Solar installers bring string cables into inverters and combiner boxes. They need a single-pole panel-mount connector pair, one half for each polarity. Each half fits through the box wall and takes the cable connectors already on the strings; the halves must also plug into each other. Installers crimp on their own stranded copper wire, 2.5 to 6 mm², and never part a pair under load.

Connectors in the field fix the mating faces:
- **Male:** 18.8 mm body, 12 mm sleeve, mouth 9.7 mm by 5 deep, bore 8.1 mm to 23 deep, 4 mm pin.
- **Female:** 8.0 mm barrel, 22.5 long, its first 4.5 mm stepped to 9.2 with a seal; two opposed snap arms that catch 6.9 mm behind the male face.

Box walls are 1 to 4 mm thick, with one 12.2 to 12.5 mm hole per half for M12 x 1.5 fittings, tightened with a 17 mm spanner.

The maker is a mid-sized connector firm. It has turning, milling, plating, soldering, heading and assembly. Its presses blank, bend and roll strip but don't draw it. It moulds polyolefins, styrenics, acetal, nylon and polycarbonate, and buys seals, cable, fasteners and castings.

| Need | Target or limit |
|---|---|
| Volume | 500,000 pairs a year |
| Factory cost | at most 0.80 euro per pair with fittings |
| Rating | 1000 V DC; 30 A on 4 to 6 mm², 22.5 A on 2.5 mm² |
| Resistance, crimp to crimp | at most 0.35 milliohm |
| Insulation, mated | creepage 14 mm, clearance 8 mm |
| Ambient at full current | -40 to +90 °C |
| Protection | IP68 mated, outside the wall; finger-safe unmated |
| Flame class | V-0 |
| Pull on locked pair, and on each wire | 50 N |
| Plugging force | at most 50 N |
| Release | by hand, at most 30 N per finger |
| Each half stands out of the wall | at most 45 mm |

---

**What heat, voltage and pull ask for**

1. *Heat sets the copper.* At 0.35 milliohm and 30 A the pair loses 30² x 0.00035 = 0.32 W. I estimate a rise of up to 25 K, so the plastic may see 115 °C. No copper section should fall below 4 mm², the smaller wire size for full current.

2. *Two separate 50 N cases set the strength.* A pull on the locked pair goes through the snap arms. A tug on a wire goes from its crimp into the housing.

**Getting the contact through a 12 mm hole**

3. *The contacts are loose, and the crimp lies in the shank.* The installer crimps in the open, then pushes the contact in from behind. If the whole pin contact lay outside the wall, the shoulder would sit 43 mm behind the mating face and the half would stand out 44 mm, nearly the whole allowance. With the crimp inside the shank, the shoulder sits at 37.3 mm.

4. *Each housing is one moulding.* Two joined shells would put a seam through the mouth and the thin nose. In one piece, the least plastic over a live part is 0.75 mm, under the O-ring groove.

5. *The housings are V-0 polycarbonate, good to 120 °C.* Nylon takes up water and swells, which would change the seal's squeeze. Acetal doesn't reach V-0. Polyolefins and styrenics are poor choices at 115 °C. PPO would give more heat margin, but we don't mould it.

**Carrying 30 A cheaply**

6. *The contacts are rolled from 0.46 mm copper strip.* A turned socket needs 6.5 mm bar, 35 mm long: about 10 g of copper for a 2 g part. The cost aim speaks against that. The rolled tube is 5.5 mm across with 7.3 mm² of section; the open neck before the crimp keeps 4.0 mm². The barbs that hold the contact cut this to about 3.5 mm² at their sheared faces, over almost no length.

7. *The pin is headed separately.* Our dies can't step or dome a rolled tube. The 4.0 mm pin therefore has a 4.5 mm spigot, and a stamped barrel is closed round it, rolled into a groove and soft-soldered. A 3 mm hollow saves copper and leaves 5.5 mm² at the pin's thinnest section.

8. *A separate band makes the contact pressure.* A slit copper socket would slowly lose its grip at 115 °C, because copper relaxes under stress. The band is 0.15 mm beryllium copper with eleven leaves. The pin lifts each by 0.14 mm, for about 1.4 N. Each leaf is held at its hoop and rests on the socket at its toe.

**Holding a contact at 115 °C**

9. *A steel retainer holds each contact.* Moulded plastic fingers would have to be cored through the shank's 7.9 mm bore. That leaves 1.2 mm beside the barrel for them and their travel, and they would creep near the plastic's limit. The retainer is 0.2 mm stainless strip. Four fingers drop in behind six barbs on the contact, whatever its angle. At the worst angle they share about 0.85 mm², so 50 N gives 59 MPa.

10. *Stops ahead set the position.* The socket's mouth meets a lip in the nose; the pin's cone meets a collar in the bore. The fingers leave 0.3 mm of float.

**Fingers out, pin in**

11. *The socket sits behind a 5 mm lip with a 4.2 mm hole.* A 5.4 mm funnel leads the pin in. The pin's tip lies 11.5 mm inside the mouth. The lip costs contact length: the pin goes only 6 mm into the socket.

**Locking and sealing**

12. *The arms are 5.6 mm wide and taper from 1.5 to 1.1 mm.* The hooks overlap the bridges by 0.55 mm. Freeing them strains the root by about 1.5 x 1.5 x 0.55 / 6.6² = 2.8%. Polycarbonate bears about 4% once but only about 2.4% repeatedly, so a thinner root must be worked out. The window floor stops the tip after 1.6 mm. Hook and bridge are undercut by 15 degrees, so a pull draws the hooks outward.

13. *An O-ring, 7 x 1.5, seals the mated pair.* Its 7.3 mm groove and the mouth leave 1.18 mm for the cord, about 20% squeeze after stretch. The nose can shift 0.13 mm, which makes it 11 to 29%.

14. *A flat silicone washer seals the wall.* A fifth of a turn of the nut is 0.3 mm, or 20% of its 1.5 mm.

**Making 500,000 pairs a year**

- Housings: injection moulded, parted through the axis, with a slide at each end. Windows and pockets open along the pull. The mould halves form the shank thread, so no unscrewing is needed there.
- Nuts: injection moulded in the same plastic, on an unscrewing core.
- Pin: cold-headed from wire, groove rolled, tinned 5 microns.
- Barrel and socket: progressive die, tinned 5 microns, then closed round the pin or band.
- Band and retainer: progressive die. Leaves are bent while flat, so the rolled hoops have flats. The band is tinned.
- Washer: stamped from silicone sheet with a steel-rule die.
- Bought: the silicone O-ring.

**From factory to box wall**

1. Press a hot retainer into each housing; roll the O-ring into its groove.
2. Close the socket round its band. Close the barrel on its pin and solder it.
3. Pack housings, contacts, nuts and washers.
4. The installer puts a washer on each shank, passes it through the wall and tightens the nut.
5. He crimps each wire, pushes the contact in until it clicks, and tugs it.
6. He plugs the mate in until both hooks click, then tugs the pair.

**Check against the brief**

| Target | Verdict |
|---|---|
| Volume | not shown; cycle times and mould cavities must be worked out |
| Wall 1 to 4 mm | met: the nut spans 2.2 to 10.2 mm from the shoulder, the thread 1.6 to 11.4 mm |
| Wire 2.5 to 6 mm² | not shown; a crimp height for each size must be found |
| Cost | not costed; rolled strip, a headed pin and moulded threads serve it, but a costing against 0.80 euro is due |
| 1000 V, 30 A and 22.5 A | to be tested; copper falls to 3.5 mm² at the barbs, short of the 4 mm² aim; barbs narrowed from 36 to 31 degrees would restore it, at some cost in hold |
| 0.35 milliohm | to be tested; estimate 0.3 |
| Creepage, clearance | met, against 14 and 8 mm, by surface and air alike: over 22 mm along the nose; about 9.3 + 1 + 9.8 = 20 mm from crimp round the shank's end to a 4 mm wall |
| -40 to +90 °C | to be tested; only about 5 K to spare at 30 A |
| IP68; finger-safe | to be tested |
| V-0 | to be tested; the grade must hold V-0 in walls under 1 mm |
| 50 N pulls | to be tested; 25 N on a hook face of 0.55 x 5.6 mm is 8 MPa; a tug hangs on the retainer's claws, whose grip in hot plastic must be calculated |
| Plugging force | to be tested; the leaves add only about 5 N |
| Release force | to be tested; estimate 15 to 25 N |
| Stand-out | met: 38.5 and 35.7 mm of at most 45, with the washer squeezed |

Trade-offs and open points:
- Unmated, the socket half is only finger-safe: its lip gives 5 mm, not 14 and 8 mm.
- With all play taken up, the pin's full diameter passes the band's crests by only about 1 mm.
- The washer has no compression stop, so the nut can be overtightened. Still open: each shoulder needs a 1.2 mm stop ring, and the washer room for it.
- The latch housing's parting line crosses the O-ring groove, so flash there must be kept low.
- The band works at about 0.43% strain, which only a hard temper bears. Its temper, and the hold of both contacts under a tug, need proving on samples.

One weakness I don't accept: past a plain sleeve, halves turned a quarter would go home without latching, and a later pull could part them under load and draw an arc. So the pin half's housing has two ribs above its sleeve and two below, 0.5 mm behind the mating face. Turned arms butt on them while the pin is still about 4.7 mm short of the socket. The ribs are only 0.7 mm thick at the sleeve, to keep sink marks out of the mouth, where the O-ring seals. At 50 N of push, one rib bearing an arm's whole 25 N sees about 13 MPa of bending at its foot. But the arm's blunt tip meets only 0.6 x 0.67 = 0.4 mm² of it, so the pressure there is about 62 MPa, near the plastic's yield: rib and tip may dent, and the trial must show that they still stop. Before release, the housing must be tried with connectors from the field, whose arms may differ in length; the installer must still hear the clicks and tug, which may be all that guards the socket half on a male from the field. That hazard isn't closed: the buyer must say whether those males stop turned arms; if not, the latch housing needs its own guard.

design.py (build123d, millimetres) builds the pieces and their assembly, and ends with product, the parts list, where each made piece names the folder of its shop programs. Its other words: bodies: what moves as one, the first standing still; joins: how the copies of a body hold; joints: a tree, each at 0 in the pose drawn; after: joints that move first; holds_by: the pair that keeps a setting, or hand, or load; flexible: thin and springy; stops: copies that meet at the end of a range; order: each copy with the way it comes from, and how far; show: about six seconds of the product at work; stands: false if it is held, hung or bolted down; mounted: what a wall, door or bench holds; set: formed after fitting; comes_out: pulls right out; beside: lies by the product; limbs: a latch, tab or flap that bends as part of its piece; yearly: how many are made in a year; spec: the ratings, loads, sizes and flows of such a product; tools: tool points with their payload.

FILE: design.py
from collections import namedtuple
from math import radians, tan

from build123d import *

# Housings: x runs from the mating face toward the shank; the moulds part at z = 0.
DRAFT = 0.5
TAPER = 2 * tan(radians(DRAFT))  # of a cored bore, on the diameter; bores that guide have half of it
CROWN = tan(radians(2))  # end faces that the halves form are flat cones, for draft
BODY_D, FLATS, SLEEVE_D, BAND_D, EDGE = 18.8, 11, 12, 14.7, 0.3
WINDOW_BODY, LATCH_BODY = 37.3, 12
RIM_L, BAND_FROM, BAND_TO, GRIP_L = 1.3, 6, 9.5, 12  # from the shoulder
SEAT_D, SEAT_H, NOTCH_W, NOTCH_L = 17.2, 0.1, 8.8, 0.8
POCKET_OUT, POCKET_R = 7.35, 0.9
SHORT_IN, SHORT_FROM, SHORT_KNEE, SHORT_TO = 5.2, 2.2, 5.8, 10.3  # from the shoulder
LONG_IN, LONG_FROM, LONG_TO = 4.25, 13.9, 25.4
WEB = 2  # between upper and lower pockets
EJECTOR_D, HOOK_EJECTOR_D, EJECTOR_DEPTH = 1.9, 1.2, 0.1
BRIDGE_EJECTOR, POCKET_EJECTOR, EJECTOR_Y, HOOK_EJECTOR, TIP_EJECTOR = 2.5, 15.6, 6.3, (-8.4, 7.55), 13.6

# Shank: M12 x 1.5, as a gland, for a wall hole of 12.2 to 12.5; the two mould halves form its helix
THREAD_D, PITCH, TURNS, THREAD_END, THREAD_PHASE = 12, 1.5, 7, 11.4, -30
THREAD_PLAY = 0.15  # off the shank's diameter, within class 6g
SHANK_L, TIP_D, NECK_D, NECK_L, WIRE_BORE = 15, 10, 11, 1.6, 7.9

# PV male: sleeve 12, mouth 9.7 x 5, bore 8.1 to 23 deep, pin 4
MOUTH_D, MOUTH_L, PIN_D = 9.7, 5, 4
LEAD_D, LEAD_L = 10.5, 0.8  # the mouth's lead-in is wider than the fitted O-ring
BORE_D, BORE_L = 8.1, 23
HOLE_D, COLLAR_L = 4.2, 1  # a collar in the bore's floor guides the pin
BRIDGE_L, WINDOW_L, WINDOW_FLOOR, WINDOW_BEVEL, WINDOW_RIDGE, BRIDGE_BEVEL = 6.9, 5.5, 5.35, 1.2, 0.3, 0.5
SLOT_IN, SLOT_OUT, SLOT_H = 5.65, 7.95, 6.4
STOP_AT, STOP_L, STOP_W, STOP_GAP, STOP_OUT = 0.5, 5, 0.8, 3, 9  # ribs above and below the sleeve stop arms that are turned a quarter, before the pin reaches the socket

# PV female: barrel 8.0 x 22.5, the first 4.5 a step of 9.2 with an O-ring, two latch arms
NOSE_D, NOSE_TIP, NOSE_L, STEP_D, STEP_L = 8, 7.9, 22.5, 9.2, 4.5
LIP_L, FUNNEL_D, FUNNEL_L = 5, 5.4, 1  # a lip in the nose's tip keeps fingers from the socket and leads the pin in
ORING_ID, CORD, ORING_AT = 7, 1.5, 2.4
GROOVE_D, GROOVE_W = 7.3, 2  # squeezes the O-ring by 20%
ARM_L, ARM_W, ARM_ROOT, ARM_IN, ARM_OUT, ARM_GUSSET = 11.3, 5.6, 6.4, 6.8, 7.9, 0.5
HOOK_AT, HOOK_OUT, HOOK_KNEE, HOOK_R = 7.3, 8.5, 8.1, 2
TIP_IN, TIP_OUT = 6.95, 7.55  # an arm's tip is blunt, so that the melt fills it
RAKE = tan(radians(15))  # hook and bridge are undercut alike, so that a pull draws the hook outward
PINCH = 6.8  # degrees that an arm bends to free its hook

# Contacts: round tubes rolled from strip; x runs from the mating end toward the crimp, which opens upward.
PIN_L, SOCKET_L, BARREL_D = 31.5, 35, 5.5
STRIP, SEAM = 0.46, 0.04
PIN_SHANK, CONE_L, DOME_R = 12.5, 1.2, 1.5
BARREL_AT = 14  # the dies can't step or dome a rolled tube, so the pin is headed, and its barrel closed round it and soft-soldered
SPIGOT_D, SPIGOT_L, HOLLOW_D, HOLLOW_L = 4.5, 3.5, 3, 9  # the pin's rear end
BARBS, BARB_ARC, BARB_L, BARB_H, PIN_BARBS, SOCKET_BARBS = 6, 36, 2.5, 0.4, 18, 23  # the last two: where the barbs end
DIMPLES, DIMPLE_ARC, DIMPLE_L, DIMPLE_H, DIMPLE_AT = 4, 24, 1.5, 0.3, 11.2
BARREL_BORE, ENTRY_L = BARREL_D - 2 * STRIP, 0.5  # a tube's mouth is rolled in, over the socket's band or into the pin's groove
TAIL_L, NECK_H, WING_L, WING_SLANT = 7.5, 0.4, 4.5, 1.2  # the tail runs from the barrel to the end
WING_H = 2.5  # crimp for 2.5 to 6 mm2; its wings are low enough to lie in the shank while still open
RIBS, RIB_PITCH, RIB_W, RIB_H, RIB_TOP = 4, 0.85, 0.4, 0.12, 1.6
PIN_AT, SOCKET_AT = BORE_L + COLLAR_L - PIN_SHANK, LIP_L - NOSE_L  # from the mating face

# Springs: copper is too soft to spring, so a band in the socket presses on the pin, and a retainer in each housing holds its contact
# Each is a hoop from x = start to end, with leaves: the flats that carry them, counted from the bottom, and their path as (x, how far inward).
Spring = namedtuple("Spring", "sides inside radius strip start end leaves")  # leaves need flats, so a hoop is many-sided
KNEE = 0.25  # from a hoop to a leaf's first bend
BAND_L, BAND_SEAM, LEAF_L = 10.6, 0.22, 7
CREST_AT, CREST_H, TOE = 1.9, 0.22, 0.02  # drawn free: the pin spreads the crests by 0.14, and the toes bear on the socket
BAND = Spring(11, 2.08, 0.7, 0.15, LEAF_L + KNEE, BAND_L, [(range(11), [(LEAF_L + KNEE, 0), (LEAF_L, 0), (CREST_AT, CREST_H), (0, -TOE)])])
LEG_L, HOOP_L, CLAW_L, CLAW_H, FINGER_H, FLOAT = 5.4, 1, 1, 0.3, 0.45, 0.3
RETAINER_L = LEG_L + HOOP_L + CLAW_L
RETAINER = Spring(8, 3.2, 1, 0.2, -LEG_L - HOOP_L, -LEG_L, [
    (range(0, 8, 2), [(-LEG_L, 0), (0, 0)]),  # legs, which stand on a step of the bore
    (range(1, 8, 2), [(-LEG_L, 0), (KNEE - LEG_L, 0), (-FLOAT, FINGER_H)]),  # fingers, which drop in behind the contact's barbs
    (range(8), [(-LEG_L - HOOP_L, 0), (-LEG_L - HOOP_L - KNEE, 0), (-RETAINER_L, -CLAW_H)])])  # claws; it is pressed in hot, and the plastic closes behind them
GUIDE_D, BARB_ROOM, RETAINER_SEAT, SEAT_PAST = 5.65, 6.5, 7.15, 1  # the steps of both bores
PIN_STEP, SOCKET_STEP = PIN_AT + PIN_BARBS, SOCKET_AT + SOCKET_BARBS

# Nuts and sealing washers lie loose by the pair until it is mounted in a wall.
NUT_AF, NUT_R, WASHER_D = 17, 0.8, 18.5
NUT_H, WASHER_T = 5, 1.5  # a fifth of a turn past contact squeezes a washer by 20%
AXIS_Z, MIDDLE, KIT_Y, NUT_X, WASHER_X = BODY_D / 2, (LATCH_BODY - WINDOW_BODY) / 2, -35, 10.5, 30.5
UPRIGHT = (Align.CENTER, Align.CENTER, Align.MIN)


def turned(*skin):
    """A body of revolution about x, from (x, diameter) or (x, diameter, fillet) along its skin."""
    with BuildPart() as solid:
        with BuildSketch() as half:
            Polygon((skin[-1][0], 0), *[(x, d / 2) for x, d, *_ in reversed(skin)], (skin[0][0], 0), align=None)
            for x, d, radius in [point for point in skin if len(point) == 3]:
                fillet(half.vertices().sort_by_distance((x, d / 2, 0))[0], radius)
        revolve(axis=Axis.X)
    return solid.part


def thread(shoulder):
    """The ridge of a shank's right-hand thread, from the neck to its run-out."""
    first, foot = shoulder + THREAD_END - TURNS * PITCH, TIP_D / 2 - 0.05
    height = (THREAD_D - THREAD_PLAY) / 2 - foot
    with BuildPart() as turn:
        with BuildSketch(Plane.XZ) as tooth, Locations((first, foot)):
            Trapezoid(PITCH / 8 + 2 * height / tan(radians(60)), height, 60, align=(Align.CENTER, Align.MIN))
        sweep(path=Plane((first, 0, 0), (0, 0, 1), (1, 0, 0)) * Helix(PITCH, PITCH, TIP_D / 2), is_frenet=True)
    with BuildPart() as ridge:
        with Locations([(k * PITCH, 0) for k in range(TURNS)]):
            add(turn)
        revolve((Pos(TURNS * PITCH, 0) * tooth.sketch).face(), Axis((0, 0, TIP_D / 3), (1, 0, 0)), 90)
        split(bisect_by=Plane.YZ.offset(shoulder + NECK_L - 0.1))
    return ridge.part.rotate(Axis.X, THREAD_PHASE)


def rear_core(shoulder, start, stop, cone, step):
    """A housing's bore: the pin's hole, the contact's stop, its guide, room for its barbs, the retainer's seat, and room for crimp and wire."""
    guide, room, seat, end = stop + cone, step - BARB_L - EDGE, step + RETAINER_L + SEAT_PAST, shoulder + SHANK_L
    return turned((start, HOLE_D), (stop, HOLE_D + TAPER * (stop - start)), (guide, GUIDE_D), (room - 2 * EDGE, GUIDE_D + TAPER / 2 * (room - guide)),
                  (room, BARB_ROOM), (step, BARB_ROOM + TAPER * BARB_L), (step, RETAINER_SEAT - TAPER / 2 * (seat - step)), (seat, RETAINER_SEAT),
                  (seat + 2 * EDGE, WIRE_BORE - TAPER / 2 * (end - seat)), (end, WIRE_BORE))


def pin_bore():
    return rear_core(WINDOW_BODY, BORE_L, BORE_L + COLLAR_L + EDGE / 3, CONE_L, PIN_STEP)


def socket_bore():
    return rear_core(LATCH_BODY, FUNNEL_L - NOSE_L, SOCKET_AT, 0, SOCKET_STEP)


def funnel():
    return turned((-NOSE_L, FUNNEL_D), (FUNNEL_L - NOSE_L, HOLE_D))


def mouth_core():
    """The window housing's mouth, bore and latch slots."""
    with BuildPart() as core:
        add(turned((0, LEAD_D), (LEAD_L, MOUTH_D), (MOUTH_L, MOUTH_D - TAPER * MOUTH_L), (MOUTH_L, BORE_D + 3 * EDGE),
                   (MOUTH_L + EDGE, BORE_D + TAPER / 2 * (BORE_L - MOUTH_L)), (BORE_L, BORE_D, EDGE)))
        with BuildSketch(Plane.YZ.offset(BRIDGE_L + EDGE)), GridLocations(SLOT_IN + SLOT_OUT, 0, 2, 1):
            Rectangle(SLOT_OUT - SLOT_IN, SLOT_H)
        extrude(amount=-BRIDGE_L - EDGE, taper=-DRAFT)
    return core.part


def body(shoulder):
    """What both housings share: grip, flanks, short pockets, shoulder and threaded shank."""
    seat, end = shoulder - CROWN * (SEAT_D - NECK_D) / 2, shoulder + SHANK_L
    rim = seat - SEAT_H - CROWN * (BODY_D - SEAT_D) / 2
    with BuildPart() as part:
        with BuildSketch(Plane.YZ):
            Circle(BODY_D / 2)
            Rectangle(2 * BODY_D, FLATS, mode=Mode.INTERSECT)
            Circle(SLEEVE_D / 2)
        extrude(amount=shoulder - RIM_L)
        add(turned((shoulder - GRIP_L, SLEEVE_D), (shoulder - BAND_TO, BAND_D), (shoulder - BAND_FROM, BAND_D), (shoulder - RIM_L, BODY_D),
                   (rim - EDGE / 2, BODY_D), (rim, BODY_D - EDGE), (seat - SEAT_H, SEAT_D), (seat, SEAT_D), (shoulder, NECK_D, EDGE),
                   (shoulder + NECK_L, NECK_D), (shoulder + NECK_L, TIP_D), (end, TIP_D, EDGE)))
        chamfer(part.faces().sort_by(Axis.X)[0].edges().filter_by(lambda e: abs(e.center().Y) > SLEEVE_D / 2), EDGE / 2)
        with BuildSketch(Plane.YZ.offset(shoulder)):  # two notches in the rim
            Rectangle(NOTCH_W, 2 * BODY_D)
            Circle(SEAT_D / 2, mode=Mode.SUBTRACT)
        extrude(amount=-NOTCH_L, mode=Mode.SUBTRACT)
        with BuildSketch(Plane.XY.offset(FLATS / 2)) as pockets:
            Polygon((shoulder - SHORT_TO, SHORT_IN), (shoulder - SHORT_KNEE, SHORT_IN), (shoulder - SHORT_FROM, POCKET_OUT),
                    (shoulder - SHORT_TO, POCKET_OUT), align=None)
            fillet(pockets.vertices().sort_by(Axis.X)[:3], POCKET_R)
            fillet(pockets.vertices().sort_by(Axis.X)[-1], POCKET_R / 2)
            mirror(about=Plane.XZ)
        upper = extrude(amount=(WEB - FLATS) / 2, taper=DRAFT, mode=Mode.PRIVATE)
        add([upper, upper.mirror(Plane.XY)], mode=Mode.SUBTRACT)
        with Locations((shoulder + TIP_EJECTOR, 0, TIP_D / 2 - 1.5 * EJECTOR_DEPTH)):
            Cylinder(EJECTOR_D / 2, 1, align=UPRIGHT, mode=Mode.SUBTRACT)
        add(thread(shoulder))
    return part.part


def make_window_housing():
    rim, back = BODY_D / 2, BRIDGE_L + WINDOW_L
    with BuildPart() as pockets:
        with BuildSketch(Plane.XY.offset(FLATS / 2)), Locations(((LONG_FROM + LONG_TO) / 2, 0)), GridLocations(0, LONG_IN + POCKET_OUT, 1, 2):
            RectangleRounded(LONG_TO - LONG_FROM, POCKET_OUT - LONG_IN, POCKET_R)
        extrude(amount=(WEB - FLATS) / 2, taper=DRAFT)
        mirror(about=Plane.XY)
        add(turned((0, 2 * WINDOW_FLOOR), (WINDOW_BODY, 2 * WINDOW_FLOOR)), mode=Mode.SUBTRACT)  # the wall round the bore stays
    with BuildPart() as windows:
        with BuildSketch():
            Polygon((BRIDGE_L, WINDOW_FLOOR), (back, WINDOW_FLOOR), (back, SLOT_OUT + rim), (BRIDGE_L - RAKE * rim, SLOT_OUT + rim), (BRIDGE_L, SLOT_OUT), align=None)
            mirror(about=Plane.XZ)
        extrude(amount=FLATS / 2, both=True, taper=-DRAFT)
        with BuildSketch(Plane.XZ):
            Polygon((back - WINDOW_RIDGE, 0), (back + WINDOW_RIDGE, -FLATS), (back + WINDOW_RIDGE, FLATS), align=None)
        extrude(amount=BODY_D, both=True, mode=Mode.SUBTRACT)
        with BuildSketch():
            Polygon((BRIDGE_L, rim - BRIDGE_BEVEL), (back, rim - WINDOW_BEVEL), (back + 2 * WINDOW_BEVEL, rim + WINDOW_BEVEL),
                    (BRIDGE_L - 2 * BRIDGE_BEVEL, rim + BRIDGE_BEVEL), align=None)
        revolve(axis=Axis.X)
    with BuildPart() as housing:
        add(body(WINDOW_BODY))
        with BuildSketch(), Locations((STOP_AT + STOP_L / 2, 0)), GridLocations(0, STOP_GAP, 1, 2):
            Rectangle(STOP_L, STOP_W)
        extrude(amount=STOP_OUT, both=True, taper=DRAFT)  # the mouth's core clears their inner part
        for room in (pockets.part, windows.part, mouth_core(), pin_bore()):
            add(room, mode=Mode.SUBTRACT)
        with Locations((BRIDGE_EJECTOR, 0, FLATS / 2 - EJECTOR_DEPTH), (POCKET_EJECTOR, 0, WEB / 2 - EJECTOR_DEPTH)), GridLocations(0, 2 * EJECTOR_Y, 1, 2):
            Cylinder(EJECTOR_D / 2, 1, align=UPRIGHT, mode=Mode.SUBTRACT)
    return housing.part


def make_latch_housing():
    near, far = GROOVE_W / 2 - ORING_AT, -GROOVE_W / 2 - ORING_AT
    with BuildPart() as arms:
        with BuildSketch() as outline:
            Polygon((ARM_GUSSET, ARM_ROOT - 2 * ARM_GUSSET), (ARM_GUSSET, ARM_OUT), (-HOOK_AT, ARM_OUT), (RAKE * (HOOK_OUT - ARM_OUT) - HOOK_AT, HOOK_OUT),
                    (-HOOK_KNEE, HOOK_OUT), (-ARM_L, TIP_OUT), (-ARM_L, TIP_IN), (-HOOK_AT, ARM_IN), (-ARM_GUSSET, ARM_ROOT), align=None)
            fillet(outline.vertices().group_by(Axis.Y)[-1].sort_by(Axis.X)[0], HOOK_R)
        extrude(amount=ARM_W / 2, dir=(0, 0, 1))
        draft(arms.faces() - arms.faces().filter_by(Axis.Z), Plane.XY, DRAFT)
        mirror(about=Plane.XY)
        with Locations((*HOOK_EJECTOR, ARM_W / 2 - EJECTOR_DEPTH)):
            Cylinder(HOOK_EJECTOR_D / 2, 1, align=UPRIGHT, mode=Mode.SUBTRACT)
        mirror(about=Plane.XZ)
    with BuildPart() as housing:
        add(body(LATCH_BODY))
        add(turned((0, FLATS), (CROWN * FLATS, 3 * FLATS), (2 * WINDOW_BODY, 3 * FLATS)), mode=Mode.INTERSECT)
        add(turned((-NOSE_L, NOSE_TIP, EDGE), (-STEP_L, NOSE_D, EDGE / 2), (-STEP_L, STEP_D, EDGE), (far, STEP_D), (far, GROOVE_D, EDGE),
                   (near, GROOVE_D, EDGE), (near, STEP_D), (0, STEP_D, EDGE), (0, FLATS), (EDGE, FLATS)))
        add(arms)
        add([funnel(), socket_bore()], mode=Mode.SUBTRACT)
    return housing.part


def trough(d, wall, top):
    """The section of an open crimp: half a ring, and upright sides."""
    with BuildSketch() as section:
        with Locations((0, d)):
            SlotCenterToCenter(2 * d, d, rotation=90)
            SlotCenterToCenter(2 * d, d - 2 * wall, rotation=90, mode=Mode.SUBTRACT)
        split(bisect_by=Plane.XZ.offset(-top))
    return section.sketch


def tail(length, d):
    """A low neck, and the crimp's two wings."""
    neck, wing = length - TAIL_L, length - WING_L
    with BuildPart() as part:
        with BuildSketch(Plane.YZ.offset(neck)):
            add(trough(d, STRIP, WING_H))
        extrude(amount=TAIL_L)
        with BuildSketch(Plane.XZ):
            Polygon((neck, NECK_H), (wing, NECK_H), (wing + WING_SLANT, WING_H), (neck, WING_H), align=None)
        extrude(amount=d, both=True, mode=Mode.SUBTRACT)
    return part.part


def lanced(barrel, count, arc, root, face, height):
    """The barrel with a circle of wedges pushed out of its wall, or into it if their height is negative."""
    with BuildPart() as part:
        add(barrel)
        for r, outward in ((BARREL_D / 2, 1), (BARREL_BORE / 2, -1)):
            with BuildSketch(Plane.XY.rotated((90 + 180 / count - arc / 2, 0, 0))):
                Polygon((root, r), (face, r), (face, r + height), align=None)
            wedge = revolve(axis=Axis.X, revolution_arc=arc, mode=Mode.PRIVATE)
            add([wedge.rotate(Axis.X, 360 / count * k) for k in range(count)], mode=Mode.ADD if outward * height > 0 else Mode.SUBTRACT)
    return part.part


def contact(length, barbs):
    """A tube with a rolled-in mouth, barbs, a ribbed crimp and a seam."""
    end = length - TAIL_L
    with BuildPart() as tube:
        add(turned((0, BARREL_D, EDGE), (end, BARREL_D)))
        add(turned((0, HOLE_D + EDGE), (EDGE, HOLE_D), (ENTRY_L, HOLE_D), (ENTRY_L, BARREL_BORE), (end, BARREL_BORE)), mode=Mode.SUBTRACT)
    with BuildPart() as part:
        add([lanced(tube.part, BARBS, BARB_ARC, barbs - BARB_L, barbs, BARB_H), tail(length, BARREL_D)])
        for d, mode in ((BARREL_BORE, Mode.ADD), (BARREL_D, Mode.SUBTRACT)):
            with BuildSketch(*[Plane.YZ.offset(length - RIB_PITCH * (k + 1)) for k in range(RIBS)]):
                add(trough(d, RIB_H, RIB_TOP))
            extrude(amount=RIB_W / 2, both=True, mode=mode)
        Box(2 * length, SEAM, BARREL_D, align=UPRIGHT, mode=Mode.SUBTRACT)
    return part.part


def make_pin():
    groove, end = BARREL_AT + ENTRY_L, BARREL_AT + SPIGOT_L
    with BuildPart() as pin:
        add(turned((0, PIN_D, DOME_R), (PIN_SHANK, PIN_D), (PIN_SHANK + CONE_L, BARREL_D), (BARREL_AT, BARREL_D), (BARREL_AT, HOLE_D),
                   (groove, HOLE_D), (groove, SPIGOT_D), (end, SPIGOT_D)))
        add(turned((end - HOLLOW_L, HOLLOW_D, EDGE), (end, HOLLOW_D)), mode=Mode.SUBTRACT)
    return pin.part


def make_pin_barrel():
    return contact(PIN_L - BARREL_AT, PIN_BARBS - BARREL_AT)


def make_socket():
    return lanced(contact(SOCKET_L, SOCKET_BARBS), DIMPLES, DIMPLE_ARC, DIMPLE_AT + DIMPLE_L, DIMPLE_AT, -DIMPLE_H)


def flat_width(spring):
    return 2 * (spring.inside - spring.radius) * tan(radians(180 / spring.sides))


def hoop_with_leaves(spring, seam):
    turn = 360 / spring.sides
    with BuildPart() as part:
        with BuildSketch(Plane.YZ.offset(spring.start)) as wall:
            RegularPolygon(spring.inside + spring.strip, spring.sides, major_radius=False, rotation=turn / 2 - 90)
            fillet(wall.vertices(), spring.radius + spring.strip)
            offset(amount=-spring.strip, mode=Mode.SUBTRACT)
        extrude(amount=spring.end - spring.start)
        for flats, path in spring.leaves:
            with BuildSketch(Plane.XZ.shift_origin((0, 0, -spring.inside))):
                Polygon(*[(x, z - spring.strip) for x, z in path], *reversed(path), align=None)
            leaf = extrude(amount=flat_width(spring) / 2, both=True, mode=Mode.PRIVATE)
            add([leaf.rotate(Axis.X, turn * k) for k in flats])
        Box(SOCKET_L, seam, BARREL_D, align=UPRIGHT, mode=Mode.SUBTRACT)
    return part.part


def make_contact_band():
    return hoop_with_leaves(BAND, BAND_SEAM)


def make_retainer():
    return hoop_with_leaves(RETAINER, SEAM)


def make_nut():
    with BuildPart() as nut:
        with BuildSketch() as hexagon:
            RegularPolygon(NUT_AF / 2, 6, major_radius=False)
            fillet(hexagon.vertices(), NUT_R)
        extrude(amount=NUT_H, taper=DRAFT)
        Hole(THREAD_D / 2)
        chamfer(nut.edges().group_by(Axis.Z)[-1] + nut.faces().sort_by(Axis.Z)[0].inner_wires()[0].edges(), EDGE)
    return nut.part


def make_washer():
    with BuildPart() as washer:
        with BuildSketch():
            Circle(WASHER_D / 2)
            Circle(THREAD_D / 2, mode=Mode.SUBTRACT)
        extrude(amount=WASHER_T)
    return washer.part


def make_o_ring():
    with BuildPart() as ring:
        Torus((ORING_ID + CORD) / 2, CORD / 2)
    return ring.part


if __name__ == "__main__":
    left, right = Location((0, 0, AXIS_Z), (0, 0, 180)), Location((0, 0, AXIS_Z))
    retainer, nut, washer = make_retainer(), make_nut(), make_washer()
    assembly = Compound(children=[
        left * make_window_housing(),  # Window housing-1
        left * Location((PIN_STEP, 0, 0), (0, 0, 180)) * retainer,  # Retainer-1
        left * Location((PIN_AT, 0, 0)) * make_pin(),  # Pin-1
        left * Location((PIN_AT + BARREL_AT, 0, 0)) * make_pin_barrel(),  # Pin barrel-1
        right * make_latch_housing(),  # Latch housing-1
        right * Location((SOCKET_STEP, 0, 0), (0, 0, 180)) * retainer,  # Retainer-2
        right * Location((SOCKET_AT, 0, 0)) * make_socket(),  # Socket-1
        right * Location((SOCKET_AT + DIMPLE_AT - BAND_L, 0, 0)) * make_contact_band(),  # Contact band-1
        right * Location((-ORING_AT, 0, 0), (0, 90, 0)) * make_o_ring(),  # O-ring-1
        *[Location((MIDDLE + side * NUT_X, KIT_Y, 0)) * nut for side in (-1, 1)],  # Nut
        *[Location((MIDDLE + side * WASHER_X, KIT_Y, 0)) * washer for side in (-1, 1)],  # Washer
    ])


def shank_thread(shoulder):
    """The size of the helix that the mould forms on a shank."""
    return [{"male": True, "d": THREAD_D, "pitch": PITCH, "from": [shoulder + NECK_L, 0, 0], "to": [shoulder + THREAD_END, 0, 0]}]


def latch(name, side):
    low, high = sorted((side * SLOT_IN, side * BODY_D / 2))
    return {"name": name, "of": "Latch housing-1", "box": [[-ARM_L - 1, low, -ARM_W], [0, high, ARM_W]],
            "at": [0, side * (ARM_ROOT + ARM_OUT) / 2, 0], "axis": [0, 0, side], "range": [0, PINCH]}


HOUSING = "PC V0"
CONTACT = "copper ETP"
NUT_THREAD = [{"male": False, "d": THREAD_D, "pitch": PITCH, "from": [0, 0, 0], "to": [0, 0, NUT_H]}]
PINCHED, APART = {"far latch": PINCH, "near latch": PINCH}, NOSE_L + 5
KIT = ["Nut-1", "Nut-2", "Washer-1", "Washer-2"]
product = {
    "name": "Panel-mount PV connector pair",
    "yearly": 500000,
    "pieces": {
        "Window housing": {"folder": "window_housing", "material": HOUSING, "finish": "black plastic", "threads": shank_thread(WINDOW_BODY)},
        "Latch housing": {"folder": "latch_housing", "material": HOUSING, "finish": "black plastic", "threads": shank_thread(LATCH_BODY)},
        "Pin": {"folder": "pin", "material": CONTACT, "finish": "tin"},
        "Pin barrel": {"folder": "pin_barrel", "material": CONTACT, "finish": "tin", "set": True},
        "Socket": {"folder": "socket", "material": CONTACT, "finish": "tin", "set": True},
        "Contact band": {"folder": "contact_band", "material": "beryllium copper", "finish": "tin", "flexible": True},
        "Retainer": {"folder": "retainer", "material": "stainless spring steel 301", "finish": "stainless steel", "flexible": True},
        "O-ring": {"bought": f"ORING {ORING_ID}x{CORD}", "material": "silicone", "finish": "red rubber"},
        "Nut": {"folder": "nut", "material": HOUSING, "finish": "black plastic", "threads": NUT_THREAD},
        "Washer": {"folder": "washer", "material": "silicone", "finish": "white rubber"},
    },
    "bodies": {"pin half": ["Window housing-1", "Retainer-1", "Pin-1", "Pin barrel-1"], "socket half": ["Latch housing-1", "Retainer-2", "Socket-1", "Contact band-1", "O-ring-1"]},
    "joins": [["Retainer-1", "Window housing-1", "press"], ["Pin barrel-1", "Retainer-1", "snap"], ["Pin barrel-1", "Pin-1", "stake"], ["Pin barrel-1", "Pin-1", "solder"],
              ["Retainer-2", "Latch housing-1", "press"], ["Socket-1", "Contact band-1", "stake"], ["Socket-1", "Retainer-2", "snap"]],
    "limbs": [latch("far latch", 1), latch("near latch", -1)],
    "joints": [{"name": "unplug", "type": "slide", "on": "pin half", "moves": "socket half", "at": [0, 0, AXIS_Z], "axis": [1, 0, 0],
                "range": [0, APART], "after": PINCHED, "comes_out": True, "holds_by": ["far latch", "Window housing-1"]}],  # both latches hold alike
    "stops": [{"joint": "unplug", "at": 0, "between": ["Latch housing-1", "Window housing-1"]}],
    "order": [  # the installer also bolts each housing in his wall and crimps his wire on before a contact goes in
        {"put": ["Window housing-1"]},
        {"put": ["Retainer-1"], "from": [-1, 0, 0], "travel": 25},
        {"group": "pin contact", "steps": [{"put": ["Pin-1"]}, {"put": ["Pin barrel-1"], "from": [-1, 0, 0], "travel": 10}]},
        {"put": ["@pin contact"], "from": [-1, 0, 0], "travel": 45},
        {"group": "socket half", "steps": [
            {"put": ["Latch housing-1"]},
            {"put": ["Retainer-2"], "from": [1, 0, 0], "travel": 25},
            {"put": ["O-ring-1"], "from": [-1, 0, 0], "travel": 25},
            {"group": "socket contact", "steps": [{"put": ["Socket-1"]}, {"put": ["Contact band-1"], "from": [-1, 0, 0], "travel": 15}]},
            {"put": ["@socket contact"], "from": [1, 0, 0], "travel": 50}]},
        {"put": ["@socket half"], "from": [1, 0, 0], "travel": APART},
        {"put": KIT, "from": [0, 0, 1], "travel": 20}],
    "show": [{"move": PINCHED, "seconds": 0.8}, {"move": {"unplug": APART}, "seconds": 2.2}, {"move": {"unplug": 0}, "seconds": 2.2},
             {"move": dict.fromkeys(PINCHED, 0), "seconds": 0.6}],
    "stands": False,
    "mounted": ["Window housing-1"],
    "beside": KIT,
    "spec": {"volts": 1000, "amps": 30, "watts_lost": 0.32, "ip": 68, "use": "outdoor", "celsius": [-40, 90], "grams": 18,
             # IP68 holds only mated and outside the wall: the shanks are open to the box
             "loads": [{"on": on, "newtons": 50, "way": [side, 0, 0], "at": [side * x, 0, AXIS_Z]} for on, side, x in  # pull on the latches, tug on each crimp
                       [("Latch housing-1", 1, LATCH_BODY), ("Pin barrel-1", -1, PIN_AT + PIN_L - WING_L / 2), ("Socket-1", 1, SOCKET_AT + SOCKET_L - WING_L / 2)]],
             "mates": [["Socket-1", "PV female", [0, 0, AXIS_Z], [1, 0, 0]], ["Pin-1", "PV male", [0, 0, AXIS_Z], [1, 0, 0]],
                       ["Latch housing-1", "gland M12", [LATCH_BODY, 0, AXIS_Z], [1, 0, 0]],
                       ["Window housing-1", "gland M12", [-WINDOW_BODY, 0, AXIS_Z], [-1, 0, 0]]],
             "swap": {"pull": [1, 0, 0], "grip": "Latch housing-1", "release": "far latch", "live": False, "tools": False}},  # both latches are pinched
}
